**Background**

A consumer brand that sells science kits wants a wooden solar-powered toy racing car, made under contract. A child of eight or over builds it with an adult, then runs it on a smooth floor or dry paving. It should show plainly how sunlight becomes motion. It is a cheap product, and cost weighs on every choice.

**Goals**

- Looks like a racing car and runs straight on four wheels.
- Solar supply of 3 V and 0.36 W in full sun, with no battery.
- Starts by itself on a smooth level floor in half of full sun, and reaches at least 0.5 m/s in full sun.
- Goes together with bare hands and household scissors: no glue pot, no soldering, no push above 90 N.
- Survives 15 N sideways on the rim of any wheel, as when a child leans on it.
- Can be picked up by any part of its body.

**Constraints**

- 20,000 kits a year.
- Built car within 140 mm long, 105 mm wide and 70 mm high, and no more than 80 g.
- Unbuilt kit in a flat bag no thicker than 25 mm.
- Used and left in strong sun, but kept dry.
- Toy safety to EN 71; no sharp ends within reach.
- The maker is a craft-kit workshop. It can pay for a few small moulds that open in one straight line. Wooden shapes must be able to change between batches without new tooling, and handwork before packing must be short.

# The design

## What 0.36 W allows

The panel gives 120 mA at 3 V, and about 130 mA when the motor stands still. Current is therefore the scarce thing. I choose a size 130 motor with a fine solar winding: 5 mN·m per ampere, 15 ohm, 30 mA unloaded.

- Standing, full sun: (130 − 30) mA × 5 = 0.5 mN·m.
- Standing, half sun: (65 − 30) mA × 5 = 0.18 mN·m.
- Running at 110 mA: (3 − 0.11 × 15) / 0.005 = 270 rad/s, with 0.4 mN·m.

I estimate the rolling drag of a 66 g car at 0.025 N. On 34 mm wheels the reduction follows:

| Drive | Pull in half sun | Speed in full sun | Result |
|---|---|---|---|
| Motor straight on the axle | 0.18 / 17 = 0.011 N | – | doesn't start |
| One spur stage, 5 : 1, 85% | 0.18 × 5 × 0.85 / 17 = 0.045 N | 270 / 5 × 0.017 = 0.9 m/s at 110 mA | chosen |
| Two stages, 25 : 1 | ample | 510 / 25 × 0.017 = 0.35 m/s, even unloaded | too slow |

The stage has 10 and 50 teeth of module 0.5. The large gear is 26 mm across and clears the floor by 17 − 13 = 4 mm.

## A body that packs flat

| Choice | Alternative | Why it loses |
|---|---|---|
| Slotted boards, 2.5 mm plywood | Solid block, 122 × 55 × 20 mm | 134 cm³ × 0.5 g/cm³ = 67 g; with 32 g of bought parts it passes 80 g |
| Laser cutting | Cutting dies | A new die for each shape, and its slot width can't follow the sheet |
| Moulded wheels | Plywood discs | A bore only 2.5 mm long holds a wheel poorly against a side load |

A deck of 55 × 122 mm carries everything. Two side rails press on its edges and hold both axles, 82 mm apart. Two upright ribs, 34 mm apart, carry panel, front wing and spoiler.

Every tab slot is 0.1 mm smaller than its tab both ways, and each tab has a 0.4 mm lead-in. Plywood varies in thickness, so the slots are set to each batch as measured.

Square outer corners would scratch a child. The laser rounds them in the same cut, to 1.5 mm or more, and bevels the upper ones of the rails.

## Keeping the gears in mesh without adjustment

The motor lies on its flat side on the deck, right above the rear axle. The rails fix the deck over the axle, so the boards set the mesh. The axle holes are 2.3 mm for a 2 mm axle, and the body sinks 0.15 mm under its weight. I draw the centres 15.25 mm apart so that they run at 15.10, which is 0.10 over the nominal 15.00. Whether that covers the spread of boards and motor must still be added up.

A cable tie alone would let the motor creep along the deck. Two small plates therefore grip its bearing bosses and stand in deck slots, and the tie holds the motor down.

The pinion is 5 mm wide and the gear 1.5 mm. With 1 mm of axle end play the gear stays on the pinion over its full width. It also stays 0.75 mm clear of its deck slot on either side.

## Pressing plastic on plain wire by hand

Plain 2 × 80 mm model shafts are cheap, but a long tight bore would be too hard to push home. Each wheel and gear therefore has a guide bore of 2.02 mm that opens toward its mouth. Only a short land at the far end is 1.95 mm. I estimate 60 N for a wheel, 45 N for the gear and 35 to 75 N for the pinion, damp or dry.

The wheel bores are blind. Their floors stop on the axle, which sets the end play and buries the wire ends.

## A child leaning on a wheel

15 N at a 17 mm radius is 255 N·mm. In a 2 mm axle that gives 255 / 0.785 = 325 MPa, against a yield of 565 MPa for cold-drawn wire. Six gussets in each wheel lead this moment from the spokes to the part of the hub where the axle lies.

Dry wood is lightly loaded as a bearing: at most 0.2 N on 2 × 2.5 mm is 0.04 MPa. Its wear, which would close the mesh, isn't shown and needs a running test.

## Panel, wedge and leads

Six cells in series give 3 V. Their 2,590 mm² receive 2.6 W in full sun, so 0.36 W asks for 14% efficiency, which a stock 60 × 60 mm panel gives. It is ordered with its corners rounded to 3 mm, clear of the cells, as square ones can scratch too. It tilts 16° nose down for the racing wedge; with the sun overhead that costs 4%.

Each rib has a bed 60.5 mm long and 1.5 mm deep, whose ends place the panel lengthwise. Foam tape covers 145 mm² on each rib. The car weighs 0.65 N, so lifting it by any panel edge loads the tape below 0.01 MPa.

The two leads come soldered to panel and motor, so the child solders nothing and the running direction is fixed. The tie pinches them to the can, away from the solder joints, and their slack lies between the ribs. Shade is the switch. Motor and gears show from behind, under the spoiler; whether a child then sees how sunlight becomes motion is to be tried.

## Pieces and how they are made

| Piece | Material | Process | What it asks of the shape |
|---|---|---|---|
| Deck, 2 rails, 2 ribs, 2 motor plates, spoiler, wing | plywood | laser | flat outlines, slots set to the sheet |
| 4 wheels | PP | injection moulding | draft, thin walls, one parting line |
| Axle gear | PP, UV-stabilised | injection moulding | tapered hub |
| Pinion | PA6 | injection moulding | straight teeth, bore on a core pin |
| 2 axles | nickel-plated steel | bought | plain wire |
| Motor, panel with leads, tie, tape | – | bought | – |

Three small moulds make the wheels, the gear and the pinion. Each opens in one line.

## Building it, and getting back in

1. Press the rails on the deck.
2. Put both plates and the pinion on the motor, stand it in the deck and pull the tie tight over can and leads, with its head on the deck in front of the can. Leave its tail whole: a cut end can scratch a child, while the blunt moulded one comes to lie between the ribs, under the panel.
3. Hold the gear in its slot from below, with its hub against the right rail and a finger behind that rail. Push the rear axle through from the left with its left wheel already on. When that wheel's hub meets the left rail, the gear is in place.
4. Push the front axle through and press on its left wheel. Squeeze the right wheels on against the left ones, one at a time, so that only the axles take the push; both at once would need 120 N.
5. Press in the ribs, stick on tape and panel, then add wing and spoiler.

The rib tails reach over the motor. Changing it means pulling the ribs out of the deck with all that they carry, lifting the panel off its tape and cutting the tie; motor and panel come out as one wired set.

## Check against the brief

| Target | Verdict |
|---|---|
| 140 × 105 × 70 mm | Met: 124 × 95 × 63 mm |
| 80 g | Met by estimate: 66 g |
| 3 V, 0.36 W | 0.36 W by the panel's rating, but 0.35 W with the sun overhead and less when hot: missed there, unless a stronger panel is ordered |
| 0.5 m/s in full sun | 0.9 m/s worked out; to be tested |
| Start in half sun | 0.045 N against about 0.025 N; to be tested |
| 15 N on a rim | Axle holds; wheel hub and rail joint to be tested |
| Push below 90 N | Estimates reach 75 N; these and the board joints to be tested |
| Lifted by any part | Tape lightly loaded; grip of the tabs to be tested |
| Bag of 25 mm | Met with the pieces side by side; the thickest is 17.5 mm |
| EN 71 | Wire ends are covered, no outer corner of panel or boards is left square, and the tie's tail is uncut and lies under the panel; to be tested |
| Few moulds, wood without tooling | Met: three moulds |
| No glue pot, no soldering | Met: press joints, tape and a tie |
| Racing look, runs straight | Wedge, wing and spoiler give the look; the axles can skew a little in their 2.3 mm holes, so running straight is to be tested |
| Strong sun | The gear is UV-stabilised; the other plastics to be tested, as is the grip of press fits and tape when hot |
| Short handwork, low cost | Not costed or timed for 20,000 kits a year, which must be done before release; the soldered leads are the main handwork |

Weak spots that remain:

- With the sun behind the car and below about 45°, the spoiler shades part of the rear cell, and in a series string that cell holds back the rest. This stays open: the spoiler must move back, or the buyer be asked.
- The gear's 4 mm of floor clearance rules out carpet. For paving, the drag must be worked out and the clearance tried.
- The wooden joints depend on the plywood staying dry.
- Hard PP wheels may slip at the start on a polished floor. If that keeps the car from starting, their running band needs a softer material.

design.py (build123d, millimetres) builds the pieces and their assembly, and ends with product, the parts list, where each made piece names the folder of its shop programs. Its other words: bodies: what moves as one, the first standing still; joins: how the copies of a body hold; joints: a tree, each at 0 in the pose drawn; couples: gears, screws, belts and cables; rolls: how it runs on the floor; cables: drawn only; order: each copy with the way it comes from, and how far; show: about six seconds of the product at work; along: threaded on before the wire is fixed; in_place: wound, tied or threaded where it sits; yearly: how many are made in a year; spec: the ratings, loads, sizes and flows of such a product; drives: what moves each axis.

FILE: design.py
"""Solar car kit: slotted plywood body, 130 motor, one spur stage, 3 V panel. The nose points to -y."""
import math

from build123d import *


ON_BASE = (Align.CENTER, Align.CENTER, Align.MIN)
UNDER_TOP = (Align.CENTER, Align.CENTER, Align.MAX)

# Plywood and its joints
PLY = 2.5  # set to each batch of sheet as measured
GRIP = 0.1  # a slot is so much smaller than its tab, both ways
LEAD_IN = 0.4  # chamfer on tabs and motor bosses
BOARD_R = 2  # on outer corners, which would scratch a child if they were square

# Running gear
WHEELBASE = 82
WIDTH = 95
AXLE_D, AXLE_LEN, AXLE_CHAMFER = 2, 80, 0.3
AXLE_HOLE = 2.3  # dry plain bearing in the rail, at 0.04 MPa and 0.05 m/s
# Wheels and gears slip on to the plain, standard 2 mm model shaft by a guide bore, and grip it only on a short land at the far end.
# A wheel goes home with 60 N, the gear with 45 N, the pinion with 35 to 75 N as its nylon is damp or dry. Relaxed to a third,
# the gear's land still passes 15 mN m, seven times the stall torque. PP is stretched 2.6% there, and yields at 8%.
PRESS_BORE, LAND, PINION_LAND = 1.95, 1.5, 1
GUIDE_BORE, BORE_DRAFT = 2.02, 0.5  # next to the land, and the angle at which it opens toward its mouth
END_PLAY = 1

# Wheel: z = 0 is its open rim
WHEEL_R, WHEEL_W = 17, 13.5
WHEEL_X = WIDTH / 2 - WHEEL_W
BAND_Z0, BAND_Z1, BAND_ROOT_R = 3.8, 7, 16.7
BAND_RIBS, BAND_GROOVE = 90, 0.5
RIM_R, PAD_H, PAD_W = 16.2, 0.35, 2.4
CARCASS_R, CARCASS_Z, SHOULDER_R, SIDEWALL_Z = 15.5, 10.8, 14.6, 12.3
LUGS, LUG_R, LUG_END, LUG_W, LUG_FOOT_R = 18, 16.6, 13, 2.4, 13.8
LUG_FLARE, CORNER_R = 0.9, 0.8
FACE_R, WINDOW_R0, WINDOW_R1, SPOKES, SPOKE_W = 12.5, 5.2, 10.6, 6, 2.3
DIMPLE_D, DIMPLE_R, NUT_R, BUTTON_D, DIMPLE_DEPTH = 1.4, 3.6, 2.3, 2.4, 0.6
SPOKE_DEPTH, TYRE_WALL = 2.8, 1.2
GUSSET_T, GUSSET_H, GUSSET_R = 1, 9, 9.5  # one behind each spoke, from the hub
HUB_D, HUB_FILLET, DRAFT = 4.2, 0.6, 0.1
SPOKE_ANGLE = 6

# Spur stage, 5 : 1
MODULE, PRESSURE_ANGLE, ROOT_FILLET = 0.5, 20, 0.15
GEAR_TEETH, PINION_TEETH = 50, 10
BACKLASH, MESH_PLAY = 0.06, 0.1  # thinning of each tooth, and extra centre distance when running
GEAR_W, GEAR_HUB_D, GEAR_HUB_DRAFT = 1.5, 5, 1
PINION_W = 5
PINION_LIP, PINION_EYE = 0.6, 1.2  # the motor shaft stops on this lip

# Motor, standard size 130: z = 0 is the front of its can
MOTOR_D, MOTOR_FLAT, MOTOR_LEN, CAP_LEN = 20, 15, 25, 5
FRONT_BOSS_D, FRONT_BOSS_H, REAR_BOSS_D, REAR_BOSS_H = 6, 1.6, 10, 2
SHAFT_OUT, SHAFT_PLAY, ROTOR_FLOAT, BUSH_LEN = 9.5, 0.05, 0.1, 2
CAN_WALL, ARMATURE_D, ARMATURE_Z = 0.6, 12.6, (-17, -3)
TAG_PITCH, TAG_Z, TAG_SIZE = 9, -22.5, (2, 2.5, 0.3)
TAG_EYE_D, TAG_EYE_H = 1, 1.5

# Heights and places that follow from the drive
AXLE_Y, AXLE_Z = WHEELBASE / 2, WHEEL_R
SETTLING = (AXLE_HOLE - AXLE_D) / 2  # the body sinks so far onto its axles, which closes the mesh
MOTOR_Z = AXLE_Z + MODULE * (GEAR_TEETH + PINION_TEETH) / 2 + MESH_PLAY + SETTLING
DECK_TOP = MOTOR_Z - MOTOR_FLAT / 2
DECK_Z = DECK_TOP - PLY

# Deck
DECK_W, DECK_LEN = 55, 122
RAIL_TAB = 6
RIB_X = 17
RIB_TAB, RIB_TABS_Y = 10, (-31, 19)
GEAR_X, GEAR_SLOT = -RIB_X, (4, 28.5)
GEAR_FACE_X = GEAR_X - GEAR_W / 2
GEAR_HUB_LEN = (DECK_W - END_PLAY) / 2 + GEAR_FACE_X  # it reaches the right rail, which sets the gear on its axle
TIE_X, TIE_HOLE, TIE_HOLE_Y = 4, 3.6, 11.1

# Side rail
RAIL_LEN, RAIL_H, RAIL_CHAMFER, LOBE_R = 101, 10, 4.2, 4.7
RAIL_RISE = 3.2  # above the deck

# Motor plates
PLATE_W, PLATE_H, PLATE_R, PLATE_TAB = 16.4, 15.6, 2, 6
BOSS_PLAY, BOSS_FLATS = 0.3, 3  # each hole clears its boss but for the flats, which grip it
CAP_PLATE_X = RIB_X
MOTOR_X = CAP_PLATE_X - PLY / 2 - MOTOR_LEN
SHAFT_PLATE_X = MOTOR_X - PLY / 2

# Rib: heights are above the deck; the ramp carries the panel and the front wing, and the tail carries the spoiler
RAMP_ANGLE, RAMP_H = 16, 20.2  # height at y = 0
NOSE_Y, NOSE_R = -53.3, 2.6
RAMP_END_Y, POST_Y, POST_R = 34, 41.5, 18
HEEL_Y, NOTCH_Y, NOTCH_H = 27, 32.4, 7
TAIL_Y, TAIL_H, TAIL_R = 58, 16, 7.5
SPOILER_Y, SPOILER_H, SPOILER_ANGLE, SPOILER_TAB = 45.7, 34.4, 4, 6
WING_AT, WING_TAB = -48, 9  # along the ramp

# Spoiler: half outline and ornaments, from the middle between its slots
SPOILER_HALF = 38
SPOILER_NOSE, SPOILER_CORNER, SPOILER_BACK = -15.2, -4.5, 13
EAR_ROOT, EAR_TIP = (31, 9.7), (34, 15)
SLIT = [(35, 7.6), (30.8, 6), (30.8, 4.1), (35, 5.7)]
SLITS, SLIT_PITCH = 4, 3
CHEVRON = [(0, -1.4), (6.5, 2.8), (6.5, 5.9), (0, 1.7)]
CHEVRON_PITCH = 5.9

# Front wing: half outline and ornaments, from the middle between its slots
WING = [(0, -17), (24.3, -7), (26.5, 8.5), (12, 8.5), (0, 5.2)]
WING_R = 1.5
ARROWS = [[(0, -3.6), (6.3, 0.8), (0, -0.4)], [(0, -9.7), (4.8, -4.3), (0, -6.8)]]
DART, DART_RADII = [(9.6, 2.8), (9.6, -7), (12.3, -0.4)], (20, 5)

# Solar panel, a bought unit: resin-coated board, six cells and the ribbons that join them in series
PANEL, PANEL_AT = 60, -0.5  # along the ramp
PANEL_T, BOARD_T, PANEL_R = 2.5, 1, 3  # its corners are rounded, clear of the cells
CELLS, CELL_SIZE, CELL_PITCH = 6, (52, 8.3, 0.2), 8.9
RIBBON_W, RIBBON_T = 1.8, 0.1
FINGERS, FINGER_SIZE, FINGER_PITCH = 6, (50, 0.1, 0.05), 1.3  # they lead each cell's current to its ribbon
SOLDER_PAD_D, SOLDER_PAD_H, SOLDER_PAD_Y = 4, 0.8, 13

# The panel lies in a bed cut in each rib, whose ends place it and take the knocks. A strip of tape runs the length of each bed:
# 145 mm2 of bond, which bears 0.007 MPa at most when the car is lifted by one edge of its panel.
PANEL_SUNK, PANEL_PLAY = 0.5, 0.5  # below the ramp, and between the bed's ends
TAPE_SIZE = (3, 58, 1)
BED_DEPTH = PANEL_SUNK + TAPE_SIZE[2]

# Cable tie 3 x 120, its tail left whole, so that no cut end can scratch
TIE_W, TIE_T, TIE_HEAD, TIE_TAIL = 2.5, 1, (3.6, 4.4, 4.6), 40

LEAD_D = 1.3
LEAD_PINCHED = 1.2  # between the tie and the can


def mirrored(half):
    """The whole outline of a half that starts and ends on x = 0."""
    return half + [(-x, y) for x, y in half[-2:0:-1]]


def slot(across, along):
    """A slot that grips a tab of that size."""
    with BuildSketch(mode=Mode.PRIVATE) as hole:
        Rectangle(across - GRIP, along - GRIP)
    return hole.sketch


def tab(length):
    """A tab that stands on y = 0 and reaches through one board."""
    with BuildSketch(mode=Mode.PRIVATE) as tongue:
        Rectangle(length, 2 * PLY)
        chamfer(tongue.vertices().group_by(Axis.Y)[-1], LEAD_IN)
    return tongue.sketch


def polar(radius, angle):
    return radius * math.cos(angle), radius * math.sin(angle)


def on_slope(origin, angle, along, above=0):
    """A point of a line through origin that rises at that angle."""
    c, s = polar(1, math.radians(angle))
    return origin[0] + along * c - above * s, origin[1] + along * s + above * c


def ramp_height(y):
    return RAMP_H + y * math.tan(math.radians(RAMP_ANGLE))


def seat_height(y):
    return SPOILER_H + (y - SPOILER_Y) * math.tan(math.radians(SPOILER_ANGLE))


def make_deck():
    with BuildPart() as deck:
        with BuildSketch():
            RectangleRounded(DECK_W, DECK_LEN, BOARD_R)
            with Locations([Location((s * DECK_W / 2, y), -90 * s) for s in (-1, 1) for y in (-AXLE_Y, AXLE_Y)]):
                add(tab(RAIL_TAB))
            with Locations([(x, y) for x in (-RIB_X, RIB_X) for y in RIB_TABS_Y]):
                add(slot(PLY, RIB_TAB), mode=Mode.SUBTRACT)
            with Locations((SHAFT_PLATE_X, AXLE_Y), (CAP_PLATE_X, AXLE_Y)):
                add(slot(PLY, PLATE_TAB), mode=Mode.SUBTRACT)
            with Locations((GEAR_X, AXLE_Y)):
                Rectangle(*GEAR_SLOT, mode=Mode.SUBTRACT)
            with Locations((TIE_X, AXLE_Y - TIE_HOLE_Y), (TIE_X, AXLE_Y + TIE_HOLE_Y)):
                Circle(TIE_HOLE / 2, mode=Mode.SUBTRACT)
        extrude(amount=PLY)
    return deck.part


def make_side_rail():
    """y = 0 is the height of the axles."""
    middle = DECK_Z + PLY / 2 - AXLE_Z
    with BuildPart() as rail:
        with BuildSketch() as outline:
            with Locations((0, DECK_TOP + RAIL_RISE - AXLE_Z)):
                Rectangle(RAIL_LEN, RAIL_H, align=(Align.CENTER, Align.MAX))
            chamfer(outline.vertices().group_by(Axis.Y)[-1], RAIL_CHAMFER)
            fillet(outline.vertices().group_by(Axis.Y)[0], BOARD_R)
            with Locations((-AXLE_Y, 0), (AXLE_Y, 0)):
                Circle(LOBE_R)
                Rectangle(2 * LOBE_R, middle, align=(Align.CENTER, Align.MIN))
                Circle(AXLE_HOLE / 2, mode=Mode.SUBTRACT)
            with Locations((-AXLE_Y, middle), (AXLE_Y, middle)):
                add(slot(RAIL_TAB, PLY), mode=Mode.SUBTRACT)
        extrude(amount=PLY)
    return rail.part


def make_rib():
    """y = 0 is the top of the deck. The tail reaches over the motor."""
    with BuildPart() as rib:
        with BuildSketch() as outline:
            Polygon((NOSE_Y, 0), (HEEL_Y, 0), (NOTCH_Y, NOTCH_H), (NOTCH_Y, TAIL_H), (TAIL_Y, TAIL_H),
                    (TAIL_Y, seat_height(TAIL_Y)), (POST_Y, seat_height(POST_Y)),
                    (RAMP_END_Y, ramp_height(RAMP_END_Y)), (NOSE_Y, ramp_height(NOSE_Y)), align=None)
            fillet(outline.vertices().group_by(Axis.Y)[-1], TAIL_R)
            fillet(outline.vertices().sort_by_distance((TAIL_Y, TAIL_H))[0], BOARD_R)
            fillet(outline.vertices().group_by(Axis.X)[0], NOSE_R)
            fillet(outline.vertices().sort_by_distance((RAMP_END_Y, ramp_height(RAMP_END_Y)))[0], POST_R)
            with Locations(Location(on_slope((0, RAMP_H), RAMP_ANGLE, PANEL_AT), RAMP_ANGLE)):
                Rectangle(PANEL + PANEL_PLAY, 2 * BED_DEPTH, mode=Mode.SUBTRACT)
            with Locations([Location((y, 0), 180) for y in RIB_TABS_Y]):
                add(tab(RIB_TAB))
            with Locations(Location(on_slope((0, RAMP_H), RAMP_ANGLE, WING_AT), RAMP_ANGLE)):
                add(tab(WING_TAB))
            with Locations(Location((SPOILER_Y, SPOILER_H), SPOILER_ANGLE)):
                add(tab(SPOILER_TAB))
        extrude(amount=PLY)
    return rib.part


def motor_plate(boss_d):
    """y = 0 is the top of the deck. The hole presses on a bearing boss of the 130 motor, up to the motor's end face."""
    with BuildSketch() as seat:
        Circle((boss_d + BOSS_PLAY) / 2)
        RegularPolygon((boss_d - GRIP) / 2, BOSS_FLATS, major_radius=False, rotation=90, mode=Mode.INTERSECT)
    with BuildPart() as plate:
        with BuildSketch() as outline:
            Rectangle(PLATE_W, PLATE_H, align=(Align.CENTER, Align.MIN))
            fillet(outline.vertices().group_by(Axis.Y)[-1], PLATE_R)
            add(tab(PLATE_TAB), rotation=180)
            with Locations((0, MOTOR_FLAT / 2)):
                add(seat.sketch, mode=Mode.SUBTRACT)
        extrude(amount=PLY)
    return plate.part


def make_shaft_plate():
    return motor_plate(FRONT_BOSS_D)


def make_cap_plate():
    return motor_plate(REAR_BOSS_D)


def make_spoiler():
    corner = (SPOILER_HALF, SPOILER_CORNER)
    with BuildPart() as spoiler:
        with BuildSketch() as outline:
            with BuildLine():
                ear = Polyline(corner, (SPOILER_HALF, EAR_TIP[1]), EAR_TIP, EAR_ROOT)
                mirror(ear, Plane.YZ)
                ThreePointArc(corner, (0, SPOILER_NOSE), (-corner[0], corner[1]))
                ThreePointArc(EAR_ROOT, (0, SPOILER_BACK), (-EAR_ROOT[0], EAR_ROOT[1]))
            make_face()
            fillet([v for v in outline.vertices() if abs(v.X) > EAR_ROOT[0] + 1], BOARD_R)
            with Locations((-RIB_X, 0), (RIB_X, 0)):
                add(slot(PLY, SPOILER_TAB), mode=Mode.SUBTRACT)
            with Locations([(0, -k * SLIT_PITCH) for k in range(SLITS)]):
                Polygon(*SLIT, align=None, mode=Mode.SUBTRACT)
                Polygon(*[(-x, y) for x, y in SLIT[::-1]], align=None, mode=Mode.SUBTRACT)
            with Locations((0, 0), (0, -CHEVRON_PITCH)):
                Polygon(*mirrored(CHEVRON), align=None, mode=Mode.SUBTRACT)
        extrude(amount=PLY)
    return spoiler.part


def make_front_wing():
    with BuildSketch() as dart:
        with BuildLine():
            Line(DART[0], DART[1])
            RadiusArc(DART[1], DART[2], DART_RADII[0])
            RadiusArc(DART[2], DART[0], DART_RADII[1])
        make_face()
        mirror(about=Plane.YZ)
    with BuildPart() as wing:
        with BuildSketch() as outline:
            Polygon(*mirrored(WING), align=None)
            fillet(outline.vertices(), WING_R)
            with Locations((-RIB_X, 0), (RIB_X, 0)):
                add(slot(PLY, WING_TAB), mode=Mode.SUBTRACT)
            for arrow in ARROWS:
                Polygon(*mirrored(arrow), align=None, mode=Mode.SUBTRACT)
            add(dart.sketch, mode=Mode.SUBTRACT)
        extrude(amount=PLY)
    return wing.part


def axle_rod():
    with BuildPart() as axle:
        Cylinder(AXLE_D / 2, AXLE_LEN)
        chamfer(axle.edges().filter_by(GeomType.CIRCLE), AXLE_CHAMFER)
    return axle.part


def make_front_axle():
    return axle_rod()


def make_rear_axle():
    return axle_rod()


def press_bore(length, land):
    """The bore for a 2 mm shaft, from z = 0 down: the tight land, a ramp, the guide and its lead-in."""
    tight, guide = PRESS_BORE / 2, GUIDE_BORE / 2
    guide_top, guide_foot = -land - AXLE_CHAMFER, AXLE_CHAMFER - length
    mouth = guide + (guide_top - guide_foot) * math.tan(math.radians(BORE_DRAFT))
    with BuildPart(mode=Mode.PRIVATE) as bore:
        with BuildSketch(Plane.XZ):
            Polygon((0, 0), (0, -length), (mouth + AXLE_CHAMFER, -length), (mouth, guide_foot), (guide, guide_top),
                    (tight, -land), (tight, 0), align=None)
        revolve(axis=Axis.Z)
    return bore.part


def tread_lug():
    """One shoulder lug: it flares into the ribbed band and wraps round the side wall."""
    half, sunk = LUG_W / 2, TYRE_WALL / 2
    root, past = BAND_Z1 - sunk, LUG_END + sunk
    with BuildPart(mode=Mode.PRIVATE) as lug:
        with BuildSketch(Plane.XZ) as section:
            Polygon((CARCASS_R - sunk, root), (LUG_R, root), (LUG_R - 2 * DRAFT, LUG_END), (LUG_FOOT_R, LUG_END),
                    (LUG_FOOT_R - 2 * DRAFT, SIDEWALL_Z - sunk), (CARCASS_R - sunk, CARCASS_Z - sunk), align=None)
            fillet(section.vertices().group_by(Axis.Y)[-1].sort_by(Axis.X)[-1], CORNER_R)
        revolve(axis=Axis.Z)
        with BuildSketch(Plane.YZ):
            Polygon(*mirrored([(0, root), (half + LUG_FLARE, root), (half + DRAFT, BAND_Z1 + sunk), (half - DRAFT, past),
                               (0, past)]), align=None)
        extrude(amount=WHEEL_R, mode=Mode.INTERSECT)
    return lug.part


def hub_gusset():
    """Leads a side load from a spoke to where the axle lies in the hub."""
    root, top = HUB_D / 2 - HUB_FILLET, WHEEL_W - SPOKE_DEPTH + DRAFT
    with BuildPart(mode=Mode.PRIVATE) as gusset:
        with BuildSketch(Plane.XY.offset(top)):
            with Locations((root, 0)):
                Rectangle(GUSSET_R - root, GUSSET_T + 2 * DRAFT, align=(Align.MIN, Align.CENTER))
        with BuildSketch(Plane.XY.offset(top - GUSSET_H)):
            with Locations((root, 0)):
                Rectangle(2 * HUB_FILLET, GUSSET_T - DRAFT, align=(Align.MIN, Align.CENTER))
        loft(ruled=True)
    return gusset.part


def spoke_windows():
    with BuildSketch(mode=Mode.PRIVATE) as windows:
        Circle(WINDOW_R1)
        Circle(WINDOW_R0, mode=Mode.SUBTRACT)
        with PolarLocations(0, SPOKES // 2, angular_range=180):
            Rectangle(2 * FACE_R, SPOKE_W, mode=Mode.SUBTRACT)
        fillet(windows.vertices(), CORNER_R)
    return windows.sketch


def make_wheel():
    """A cup, open toward the car. It parts in the mould at the inner edge of the ribbed band."""
    inside = WHEEL_W - SPOKE_DEPTH
    rim_in, carcass_in = RIM_R - TYRE_WALL, CARCASS_R - TYRE_WALL
    hub_end = DECK_W / 2 + PLY + END_PLAY / 2 - WHEEL_X  # the hub bears on the rail
    axle_end = AXLE_LEN / 2 - WHEEL_X  # the axle stops on the floor of the bore
    hub_root, cup_corner, shoulder = (HUB_D / 2, inside), (carcass_in - DRAFT, inside), (SHOULDER_R - DRAFT, SIDEWALL_Z)
    with BuildPart() as wheel:
        with BuildSketch(Plane.XZ) as section:
            hub = [(0, hub_end), (HUB_D / 2 - 2 * DRAFT, hub_end), hub_root]
            cup = [cup_corner, (carcass_in, BAND_Z1 - 1), (rim_in - DRAFT, BAND_Z0), (rim_in, 0)]
            tyre = [(RIM_R, 0), (RIM_R + DRAFT, BAND_Z0), (CARCASS_R, BAND_Z1), (CARCASS_R - DRAFT, CARCASS_Z),
                    (SHOULDER_R, CARCASS_Z + 0.3), shoulder]
            face = [(FACE_R + 2 * DRAFT, SIDEWALL_Z), (FACE_R, WHEEL_W), (0, WHEEL_W)]
            Polygon(*hub, *cup, *tyre, *face, align=None)
            for corner, radius in ((hub_root, HUB_FILLET), (cup_corner, 2 * CORNER_R), (shoulder, CORNER_R)):
                fillet(section.vertices().sort_by_distance(corner)[0], radius)
        revolve(axis=Axis.Z)
        with Locations((0, 0, axle_end)):
            add(press_bore(axle_end - hub_end, AXLE_CHAMFER + LAND), mode=Mode.SUBTRACT)
        # finely ribbed running band
        with BuildSketch(Plane.XY.offset(BAND_Z0)):
            Circle(WHEEL_R)
            with PolarLocations(WHEEL_R, BAND_RIBS, start_angle=180 / BAND_RIBS):
                Rectangle(2 * (WHEEL_R - BAND_ROOT_R), BAND_GROOVE, mode=Mode.SUBTRACT)
            Circle(rim_in + 0.2, mode=Mode.SUBTRACT)
        extrude(amount=BAND_Z1 - BAND_Z0)
        # shoulder lugs, and between them the flat pads of the inner band
        with PolarLocations(0, LUGS):
            add(tread_lug())
        with BuildSketch(Plane.XY.offset(BAND_Z0)):
            with PolarLocations(RIM_R, LUGS, start_angle=180 / LUGS):
                Rectangle(2 * PAD_H, PAD_W)
        extrude(amount=-BAND_Z0, taper=1)
        with BuildSketch(Plane.XY.offset(WHEEL_W)):
            add(spoke_windows())
        extrude(amount=-SPOKE_DEPTH, mode=Mode.SUBTRACT)
        with PolarLocations(0, SPOKES):
            add(hub_gusset())
        with BuildSketch(Plane.XY.offset(WHEEL_W)):
            RegularPolygon(NUT_R, SPOKES)
            Circle(BUTTON_D / 2, mode=Mode.SUBTRACT)
            with PolarLocations(DIMPLE_R, SPOKES, start_angle=180 / SPOKES):
                Circle(DIMPLE_D / 2)
        extrude(amount=-DIMPLE_DEPTH, mode=Mode.SUBTRACT)
    return wheel.part


def spur_outline(teeth):
    """Involute teeth, one of them on +x; below the base circle the flanks are radial."""
    pitch_r = MODULE * teeth / 2
    base_r = pitch_r * math.cos(math.radians(PRESSURE_ANGLE))
    root_r, tip_r = pitch_r - 1.25 * MODULE, pitch_r + MODULE

    def involute(r):
        pressure = math.acos(min(base_r / r, 1))
        return math.tan(pressure) - pressure

    def half_angle(r):
        return (math.pi * MODULE / 2 - BACKLASH) / (2 * pitch_r) + involute(pitch_r) - involute(r)

    start_r = max(base_r, root_r)
    flank = [(r, half_angle(r)) for r in (start_r, (start_r + tip_r) / 2, tip_r)]
    foot, step = flank[0][1], 2 * math.pi / teeth
    with BuildSketch(mode=Mode.PRIVATE) as outline:
        with BuildLine():
            for k in range(teeth):
                at = k * step
                for side in (-1, 1):
                    ThreePointArc(*[polar(r, at + side * a) for r, a in flank])
                    if start_r > root_r:
                        Line(polar(root_r, at + side * foot), polar(start_r, at + side * foot))
                Line(polar(tip_r, at - flank[2][1]), polar(tip_r, at + flank[2][1]))
                Line(polar(root_r, at + foot), polar(root_r, at + step - foot))
        make_face()
        fillet([v for v in outline.vertices() if math.hypot(v.X, v.Y) < root_r + 0.01], ROOT_FILLET)
    return outline.sketch


def make_axle_gear():
    """z = 0 is its outer face. The axle enters under the teeth, and the land is in the tip of the hub."""
    with BuildPart() as gear:
        extrude(spur_outline(GEAR_TEETH), amount=GEAR_W, dir=(0, 0, -1))
        with BuildSketch():
            Circle(GEAR_HUB_D / 2)
        extrude(amount=GEAR_HUB_LEN, taper=GEAR_HUB_DRAFT)
        fillet(gear.faces().filter_by(Axis.Z).sort_by(Axis.Z)[1].inner_wires()[0].edges(), HUB_FILLET)
        with Locations((0, 0, GEAR_HUB_LEN)):
            add(press_bore(GEAR_W + GEAR_HUB_LEN, LAND), mode=Mode.SUBTRACT)
    return gear.part


def make_pinion():
    """z = 0 is its outer face."""
    with BuildPart() as pinion:
        extrude(spur_outline(PINION_TEETH), amount=PINION_W, dir=(0, 0, -1))
        Hole(PINION_EYE / 2)
        with Locations((0, 0, -PINION_LIP)):
            add(press_bore(PINION_W - PINION_LIP, AXLE_CHAMFER + PINION_LAND), mode=Mode.SUBTRACT)
    return pinion.part


def make_foam_tape():
    with BuildPart() as tape:
        Box(*TAPE_SIZE, align=ON_BASE)
    return tape.part


def motor_section():
    with BuildSketch(mode=Mode.PRIVATE) as section:
        Circle(MOTOR_D / 2)
        Rectangle(MOTOR_D + 1, MOTOR_FLAT, mode=Mode.INTERSECT)
    return section.sketch


def make_motor_can():
    """Can with its magnets and front bush."""
    length = MOTOR_LEN - CAP_LEN
    with BuildPart() as can:
        extrude(motor_section(), amount=length, dir=(0, 0, -1))
        fillet(can.edges().group_by(Axis.Z)[-1], 1)
        Cylinder(FRONT_BOSS_D / 2, FRONT_BOSS_H, align=ON_BASE)
        chamfer(can.edges().group_by(Axis.Z)[-1], LEAD_IN)
        with Locations((0, 0, -CAN_WALL)):
            Cylinder(MOTOR_FLAT / 2 - CAN_WALL, length, align=UNDER_TOP, mode=Mode.SUBTRACT)
        Cylinder((AXLE_D + SHAFT_PLAY) / 2, MOTOR_LEN, mode=Mode.SUBTRACT)
    return can.part


def make_motor_cap():
    """End cap with the brushes, the rear bush and two solder tags, each with its eye."""
    front = CAP_LEN - MOTOR_LEN
    with BuildPart() as cap:
        with BuildSketch(Plane.XY.offset(front)):
            add(motor_section())
        extrude(amount=-CAP_LEN)
        with Locations((0, 0, -MOTOR_LEN)):
            Cylinder(REAR_BOSS_D / 2, REAR_BOSS_H, align=UNDER_TOP)
        chamfer(cap.edges().group_by(Axis.Z)[0], LEAD_IN)
        with Locations((0, 0, front)):
            Cylinder(FRONT_BOSS_D / 2, CAP_LEN - BUSH_LEN / 2, align=UNDER_TOP, mode=Mode.SUBTRACT)
            Cylinder((AXLE_D + SHAFT_PLAY) / 2, CAP_LEN + BUSH_LEN / 2, align=UNDER_TOP, mode=Mode.SUBTRACT)
        with Locations([(x, MOTOR_FLAT / 2, TAG_Z) for x in (-TAG_PITCH / 2, TAG_PITCH / 2)]):
            Box(*TAG_SIZE, align=(Align.CENTER, Align.MIN, Align.CENTER))
            with Locations((0, TAG_EYE_H)):
                Cylinder(TAG_EYE_D / 2, TAG_SIZE[2], mode=Mode.SUBTRACT)
    return cap.part


def make_motor_rotor():
    """Shaft, three-pole armature, thrust collar and commutator."""
    shaft, collar = AXLE_D / 2, AXLE_D
    back, thrust = -MOTOR_LEN - BUSH_LEN / 2 + ROTOR_FLOAT, -MOTOR_LEN + BUSH_LEN / 2 + ROTOR_FLOAT
    with BuildPart() as rotor:
        with BuildSketch(Plane.XZ):
            Polygon((0, back), (shaft, back), (shaft, thrust), (collar, thrust), (collar, ARMATURE_Z[0]),
                    (ARMATURE_D / 2, ARMATURE_Z[0]), (ARMATURE_D / 2, ARMATURE_Z[1]), (collar, ARMATURE_Z[1]),
                    (collar, -CAN_WALL - ROTOR_FLOAT), (shaft, -CAN_WALL - ROTOR_FLOAT), (shaft, SHAFT_OUT - AXLE_CHAMFER),
                    (shaft - AXLE_CHAMFER, SHAFT_OUT), (0, SHAFT_OUT), align=None)
        revolve(axis=Axis.Z)
        with PolarLocations(ARMATURE_D / 2, 3):
            Box(ARMATURE_D / 2, 1.5, 2 * MOTOR_LEN, mode=Mode.SUBTRACT)
    return rotor.part


def make_cable_tie():
    """Drawn tight round the can, both leads and the deck. Its head stands on the deck in front of the can, and its tail
    points forward between the ribs; the origin is on the motor's axis."""
    under = DECK_Z - MOTOR_Z
    with BuildPart() as tie:
        with BuildSketch():
            for out, mode in ((TIE_T, Mode.ADD), (0, Mode.SUBTRACT)):
                r, top = MOTOR_D / 2 + out, MOTOR_FLAT / 2 + LEAD_PINCHED + out
                crown = math.sqrt(r ** 2 - top ** 2)
                with BuildLine():
                    Polyline((-r, 0), (-r, under - out), (r, under - out), (r, 0))
                    RadiusArc((r, 0), (crown, top), -r)
                    Line((crown, top), (-crown, top))
                    RadiusArc((-crown, top), (-r, 0), -r)
                make_face(mode=mode)
        extrude(amount=TIE_W / 2, both=True)
        fillet(tie.edges().filter_by(Axis.Z).group_by(Axis.Y)[0], TIE_T)
        with Locations((MOTOR_D / 2, -MOTOR_FLAT / 2)):
            Box(*TIE_HEAD, align=(Align.MIN, Align.MIN, Align.CENTER))
        with Locations((MOTOR_D / 2 + TIE_HEAD[0], (TIE_HEAD[1] - MOTOR_FLAT) / 2)):
            Box(TIE_TAIL, TIE_T, TIE_W, align=(Align.MIN, Align.CENTER, Align.CENTER))
    return tie.part


def make_solar_panel():
    """Backing board and resin, which runs out round at the edge."""
    with BuildPart() as panel:
        with BuildSketch():
            RectangleRounded(PANEL, PANEL, PANEL_R)
        extrude(amount=PANEL_T)
        fillet(panel.edges().group_by(Axis.Z)[-1], PANEL_T - BOARD_T)
        with Locations((0, 0, PANEL_T)), GridLocations(0, CELL_PITCH, 1, CELLS):
            Box(*CELL_SIZE, align=UNDER_TOP, mode=Mode.SUBTRACT)
        with Locations((0, -SOLDER_PAD_Y), (0, SOLDER_PAD_Y)):
            Cylinder(SOLDER_PAD_D / 2, SOLDER_PAD_H, align=UNDER_TOP)
    return panel.part


def make_panel_cell():
    with BuildPart() as cell:
        Box(*CELL_SIZE, align=UNDER_TOP)
    return cell.part


def make_panel_ribbon():
    with BuildPart() as ribbon:
        Box(RIBBON_W, CELL_SIZE[1], RIBBON_T, align=ON_BASE)
        with GridLocations(0, FINGER_PITCH, 1, FINGERS):
            Box(*FINGER_SIZE, align=ON_BASE)
    return ribbon.part


def upright(x, y, z):
    """A board that stands along the car, with its middle plane at x."""
    return Location(Plane((x - PLY / 2, y, z), x_dir=(0, 1, 0), z_dir=(1, 0, 0)))


def across(x, y, z, side=-1, turn=0):
    """A round piece whose z points out to that side of the car."""
    return Location(Plane((x, y, z), x_dir=(0, side, 0), z_dir=(side, 0, 0))) * Rotation(0, 0, turn)


def on_ramp(x, along, above=0):
    return Location((x, *on_slope((0, DECK_TOP + RAMP_H), RAMP_ANGLE, along, above)), (RAMP_ANGLE, 0, 0))


def on_panel(along=0, above=0):
    return on_ramp(0, PANEL_AT + along, above - PANEL_SUNK)


if __name__ == "__main__":
    rail, rib, wheel = make_side_rail(), make_rib(), make_wheel()
    tape, cell, ribbon = make_foam_tape(), make_panel_cell(), make_panel_ribbon()
    cell_places = [on_panel((k - (CELLS - 1) / 2) * CELL_PITCH, PANEL_T) for k in range(CELLS)]
    motor = across(MOTOR_X, AXLE_Y, MOTOR_Z)
    assembly = Compound(children=[
        Location((0, 0, DECK_Z)) * make_deck(),  # Deck-1
        *[upright(s * (DECK_W + PLY) / 2, 0, AXLE_Z) * rail for s in (-1, 1)],  # Side rail
        *[upright(s * RIB_X, 0, DECK_TOP) * rib for s in (-1, 1)],  # Rib
        upright(SHAFT_PLATE_X, AXLE_Y, DECK_TOP) * make_shaft_plate(),  # Shaft plate-1
        upright(CAP_PLATE_X, AXLE_Y, DECK_TOP) * make_cap_plate(),  # Cap plate-1
        Location((0, SPOILER_Y, DECK_TOP + SPOILER_H), (SPOILER_ANGLE, 0, 0)) * make_spoiler(),  # Spoiler-1
        on_ramp(0, WING_AT) * make_front_wing(),  # Front wing-1
        across(0, AXLE_Y, AXLE_Z) * make_rear_axle(),  # Rear axle-1
        across(0, -AXLE_Y, AXLE_Z) * make_front_axle(),  # Front axle-1
        *[across(s * WHEEL_X, y, AXLE_Z, s, SPOKE_ANGLE) * wheel for y in (AXLE_Y, -AXLE_Y) for s in (-1, 1)],  # Wheel
        across(GEAR_FACE_X, AXLE_Y, AXLE_Z) * make_axle_gear(),  # Axle gear-1
        across(MOTOR_X - SHAFT_OUT - PINION_LIP, AXLE_Y, MOTOR_Z, turn=180 / PINION_TEETH) * make_pinion(),  # Pinion-1
        motor * make_motor_can(),  # Motor can-1
        motor * make_motor_cap(),  # Motor cap-1
        motor * make_motor_rotor(),  # Motor rotor-1
        across(TIE_X, AXLE_Y, MOTOR_Z) * make_cable_tie(),  # Cable tie-1
        *[on_ramp(s * RIB_X, PANEL_AT, -BED_DEPTH) * tape for s in (-1, 1)],  # Foam tape
        on_panel() * make_solar_panel(),  # Solar panel-1
        *[place * cell for place in cell_places],  # Panel cell
        *[place * ribbon for place in cell_places],  # Panel ribbon
    ])


def board(folder):
    return {"folder": folder, "material": "plywood", "finish": "plywood"}


def lead(finish, pad, way, tag):
    """A panel lead from its solder pad, along its way and under the tie, to the eye of its tag on the motor."""
    start = tuple(on_panel(pad * SOLDER_PAD_Y, -SOLDER_PAD_H).position)
    y, can_top = AXLE_Y + tag * TAG_PITCH / 2, MOTOR_Z + MOTOR_FLAT / 2
    pinched = [((TIE_X + s * TIE_W / 2, y, can_top + LEAD_PINCHED / 2), LEFT) for s in (-1, 1)]
    eye = (MOTOR_X - TAG_Z, y, can_top + TAG_EYE_H)
    points = [(start, (0, -pad, -0.5)), *way, *pinched, (eye, LEFT)]
    return {"d": LEAD_D, "finish": finish, "through": [["body", list(at), list(heading)] for at, heading in points]}


# The slack of both leads lies between the ribs, clear of the gear
RED_WAY = [((-2, 6, 41.5), (-0.2, 1, 0)), ((-4.5, 13, 35.5), (-0.3, 0, -1)), ((-7, 6, 29), (-0.2, -1, 0)),
           ((-6.6, -15.5, 29), (0.2, -1, 0)), ((-3.5, -25.3, 29), (0.45, -1, 0)), ((-0.7, -27.9, 29), (1, -0.35, 0)),
           ((3.1, -27.7, 29), (1, 0.45, 0)), ((5.8, -24.5, 29), (0.25, 1, 0)),
           ((7.7, -12, 29), (0.05, 1, 0.1)), ((2, 16, 38), (-0.4, 1, 0.4)), ((-3.5, 30, 41.5), (0, 1, 0))]
BLACK_WAY = [((11.5, -12, 30), (0.2, -1, -0.3)), ((11.7, -27, 29), (-0.2, -1, -0.15)), ((0, -40, 26.2), (-1, 0, 0)),
             ((-14.5, -27, 25.8), (0, 1, 0)), ((-13, 5, 28), (0.15, 1, 0.3)), ((-8, 28, 41), (0.15, 1, 0.4)),
             ((-5.5, 40, 42), (0.4, 1, -0.1))]

# Running at 110 mA the motor gives 0.4 mN m at 2,500 rpm; stalled, the panel holds it to 130 mA and 0.5 mN m.
# Times 5 at 85%, that is a pull of 0.10 N at 0.9 m/s, and 0.12 N at the start, against a drag of 0.025 N.
AXLE_TORQUE, STALL_TORQUE = 0.0017, 0.0021

MOTOR = "DC motor 130, solar winding, 3 V 0.36 W, 15 ohm, 5 mN m/A, 30 mA unloaded"
SHAFT = "model shaft 2 x 80, plain, nickel-plated steel"
SOLAR_PANEL = "solar panel 60 x 60, corners rounded to 3, six cells in epoxy, 3 V 120 mA, with two leads"
PANEL_CELLS = [f"Panel cell-{k + 1}" for k in range(CELLS)]
PANEL_RIBBONS = [f"Panel ribbon-{k + 1}" for k in range(CELLS)]
PANEL_PARTS = ["Solar panel-1", *PANEL_CELLS, *PANEL_RIBBONS]
MOTOR_PARTS = ["Motor can-1", "Motor cap-1", "Motor rotor-1"]
UP, DOWN, RIGHT, LEFT = [0, 0, 1], [0, 0, -1], [-1, 0, 0], [1, 0, 0]  # the car's own right and left
RAMP_UP, SPOILER_UP = ([0, *on_slope((0, 0), angle, 0, 1)] for angle in (RAMP_ANGLE, SPOILER_ANGLE))

product = {
    "name": "Wooden solar car",
    "yearly": 20000,
    "pieces": {
        "Deck": board("deck"),
        "Side rail": board("side_rail"),
        "Rib": board("rib"),
        "Shaft plate": board("shaft_plate"),
        "Cap plate": board("cap_plate"),
        "Spoiler": board("spoiler"),
        "Front wing": board("front_wing"),
        # The axles are cold-drawn wire: 15 N sideways on a rim gives 325 MPa of the 565 that it yields at
        "Rear axle": {"bought": SHAFT, "material": "steel C45", "finish": "nickel", "grams": 2},
        "Front axle": {"bought": SHAFT, "material": "steel C45", "finish": "nickel", "grams": 2},
        "Wheel": {"folder": "wheel", "material": "PP", "finish": "black plastic"},
        "Axle gear": {"folder": "axle_gear", "material": "PP", "finish": "#ff7a00 plastic"},  # UV-stabilised
        "Pinion": {"folder": "pinion", "material": "PA6", "finish": "clear"},
        "Foam tape": {"bought": "double-sided foam tape 3 x 1, 58 off the roll", "material": "foam", "finish": "white plastic"},
        "Motor can": {"bought": MOTOR, "material": "steel", "finish": "zinc steel", "grams": 10},
        "Motor cap": {"bought": MOTOR, "material": "PA6", "finish": "white plastic", "grams": 1.5},
        "Motor rotor": {"bought": MOTOR, "material": "steel", "finish": "steel", "grams": 5},
        "Cable tie": {"bought": "cable tie 3 x 120, nylon", "material": "PA6", "finish": "white plastic", "grams": 0.4},
        "Solar panel": {"bought": SOLAR_PANEL, "material": "FR4", "finish": "#0d1218 plastic", "grams": 10},
        "Panel cell": {"bought": SOLAR_PANEL, "material": "silicon", "finish": "#062a52 plastic", "grams": 0.2},
        "Panel ribbon": {"bought": SOLAR_PANEL, "material": "copper", "finish": "silver"},
    },
    "bodies": {
        "body": ["Deck-1"],
        "rear wheels": ["Rear axle-1", "Wheel-1", "Wheel-2", "Axle gear-1"],
        "front wheels": ["Front axle-1", "Wheel-3", "Wheel-4"],
        "rotor": ["Motor rotor-1", "Pinion-1"],
    },
    "joins": [
        *[[copy, "Deck-1", "press"] for copy in ("Side rail-1", "Side rail-2", "Rib-1", "Rib-2", "Shaft plate-1", "Cap plate-1")],
        *[[copy, f"Rib-{k}", "press"] for copy in ("Spoiler-1", "Front wing-1") for k in (1, 2)],
        *[[copy, "Rear axle-1", "press"] for copy in ("Wheel-1", "Wheel-2", "Axle gear-1")],
        *[[copy, "Front axle-1", "press"] for copy in ("Wheel-3", "Wheel-4")],
        ["Pinion-1", "Motor rotor-1", "press"],
        ["Shaft plate-1", "Motor can-1", "press"],
        ["Cap plate-1", "Motor cap-1", "press"],
        ["Cable tie-1", "Motor can-1", "tie"],
        ["Cable tie-1", "Deck-1", "tie"],
        # The tape sticks by its own adhesive on both faces
        *[[f"Foam tape-{k}", copy, "glue"] for k in (1, 2) for copy in (f"Rib-{k}", "Solar panel-1")],
        # The panel comes complete: its cells are potted, and each ribbon runs on under the next cell
        *[[cell, "Solar panel-1", "glue"] for cell in PANEL_CELLS],
        *[[ribbon, cell, "solder"] for ribbon, cell in zip(PANEL_RIBBONS, PANEL_CELLS)],
    ],
    "joints": [
        {"name": "rear axle", "type": "hinge", "on": "body", "moves": "rear wheels", "at": [0, AXLE_Y, AXLE_Z], "axis": LEFT},
        {"name": "front axle", "type": "hinge", "on": "body", "moves": "front wheels", "at": [0, -AXLE_Y, AXLE_Z], "axis": LEFT},
        {"name": "motor shaft", "type": "hinge", "on": "body", "moves": "rotor", "at": [MOTOR_X, AXLE_Y, MOTOR_Z], "axis": LEFT},
    ],
    "couples": [{"follows": "motor shaft", "drive": "rear axle", "ratio": -GEAR_TEETH / PINION_TEETH, "between": ["Pinion-1", "Axle gear-1"]}],
    "drives": [{"joint": "rear axle", "by": ["Motor can-1", "Motor rotor-1"], "rated": AXLE_TORQUE, "peak": STALL_TORQUE, "speed": 3000, "brake": False}],
    "rolls": {"along": [0, -1, 0], "wheels": [["rear axle", "Wheel-1"], ["rear axle", "Wheel-2"], ["front axle", "Wheel-3"], ["front axle", "Wheel-4"]],
              "driven_by": "rear axle"},
    # One rail: the solar panel, 3 V at 120 mA, 130 mA shorted. It feeds the motor directly and needs no fuse; shade is the only switch.
    # Red lead: plus pad to the motor's front tag. Black lead: rear tag to the minus pad. Both are 0.14 mm2, good for 1 A.
    # Their ends are hooked through the tags' eyes and soldered before the kit is packed, which fixes the way the car runs; the kit has no plug.
    # The motor's tie pinches both leads to the can, 8 short of the tags, so the slack does not pull on the joints
    "cables": [lead("red plastic", -1, RED_WAY, -1), lead("black plastic", 1, BLACK_WAY, 1)],
    "order": [
        {"put": ["Deck-1"]},
        {"put": ["Side rail-1"], "from": RIGHT, "travel": 15},
        {"put": ["Side rail-2"], "from": LEFT, "travel": 15},
        # The motor comes wired to the panel, which lies behind the car until its turn
        {"group": "motor", "steps": [
            {"put": MOTOR_PARTS},
            {"put": ["Shaft plate-1"], "from": RIGHT, "travel": 15},
            {"put": ["Cap plate-1"], "from": LEFT, "travel": 10},
            {"put": ["Pinion-1"], "from": RIGHT, "travel": 10}]},
        {"put": ["@motor"], "from": UP, "travel": 20},
        {"put": ["Cable tie-1"], "in_place": "tied"},
        # The gear is held in its slot, with its hub on the right rail and a finger behind that rail. The axle is pushed through
        # until the left wheel's hub meets the left rail: that sets the gear, 0.75 clear of the slot at both ends of the play.
        {"put": ["Axle gear-1"], "from": DOWN, "travel": 25},
        {"group": "rear axle", "steps": [
            {"put": ["Rear axle-1"]},
            {"put": ["Wheel-2"], "from": LEFT, "travel": 15}]},
        {"put": ["@rear axle"], "from": LEFT, "travel": AXLE_LEN},
        {"put": ["Front axle-1"], "from": LEFT, "travel": AXLE_LEN},
        {"put": ["Wheel-4"], "from": LEFT, "travel": 15},
        # The right wheels are squeezed on against the left ones, so only the axles take the push
        {"put": ["Wheel-1", "Wheel-3"], "from": RIGHT, "travel": 15},
        {"put": ["Rib-1", "Rib-2"], "from": UP, "travel": 25},
        {"put": ["Foam tape-1", "Foam tape-2"], "from": RAMP_UP, "travel": 15},
        {"put": PANEL_PARTS, "from": RAMP_UP, "travel": 25},
        {"put": ["Front wing-1"], "from": RAMP_UP, "travel": 15},
        {"put": ["Spoiler-1"], "from": SPOILER_UP, "travel": 15},
    ],
    "show": [{"move": {"rear axle": 360}, "seconds": 2}, {"move": {"rear axle": 1080}, "seconds": 4}],
    "spec": {"size": [125, 95, 65], "grams": 66, "volts": 3, "watts": 0.36},
}
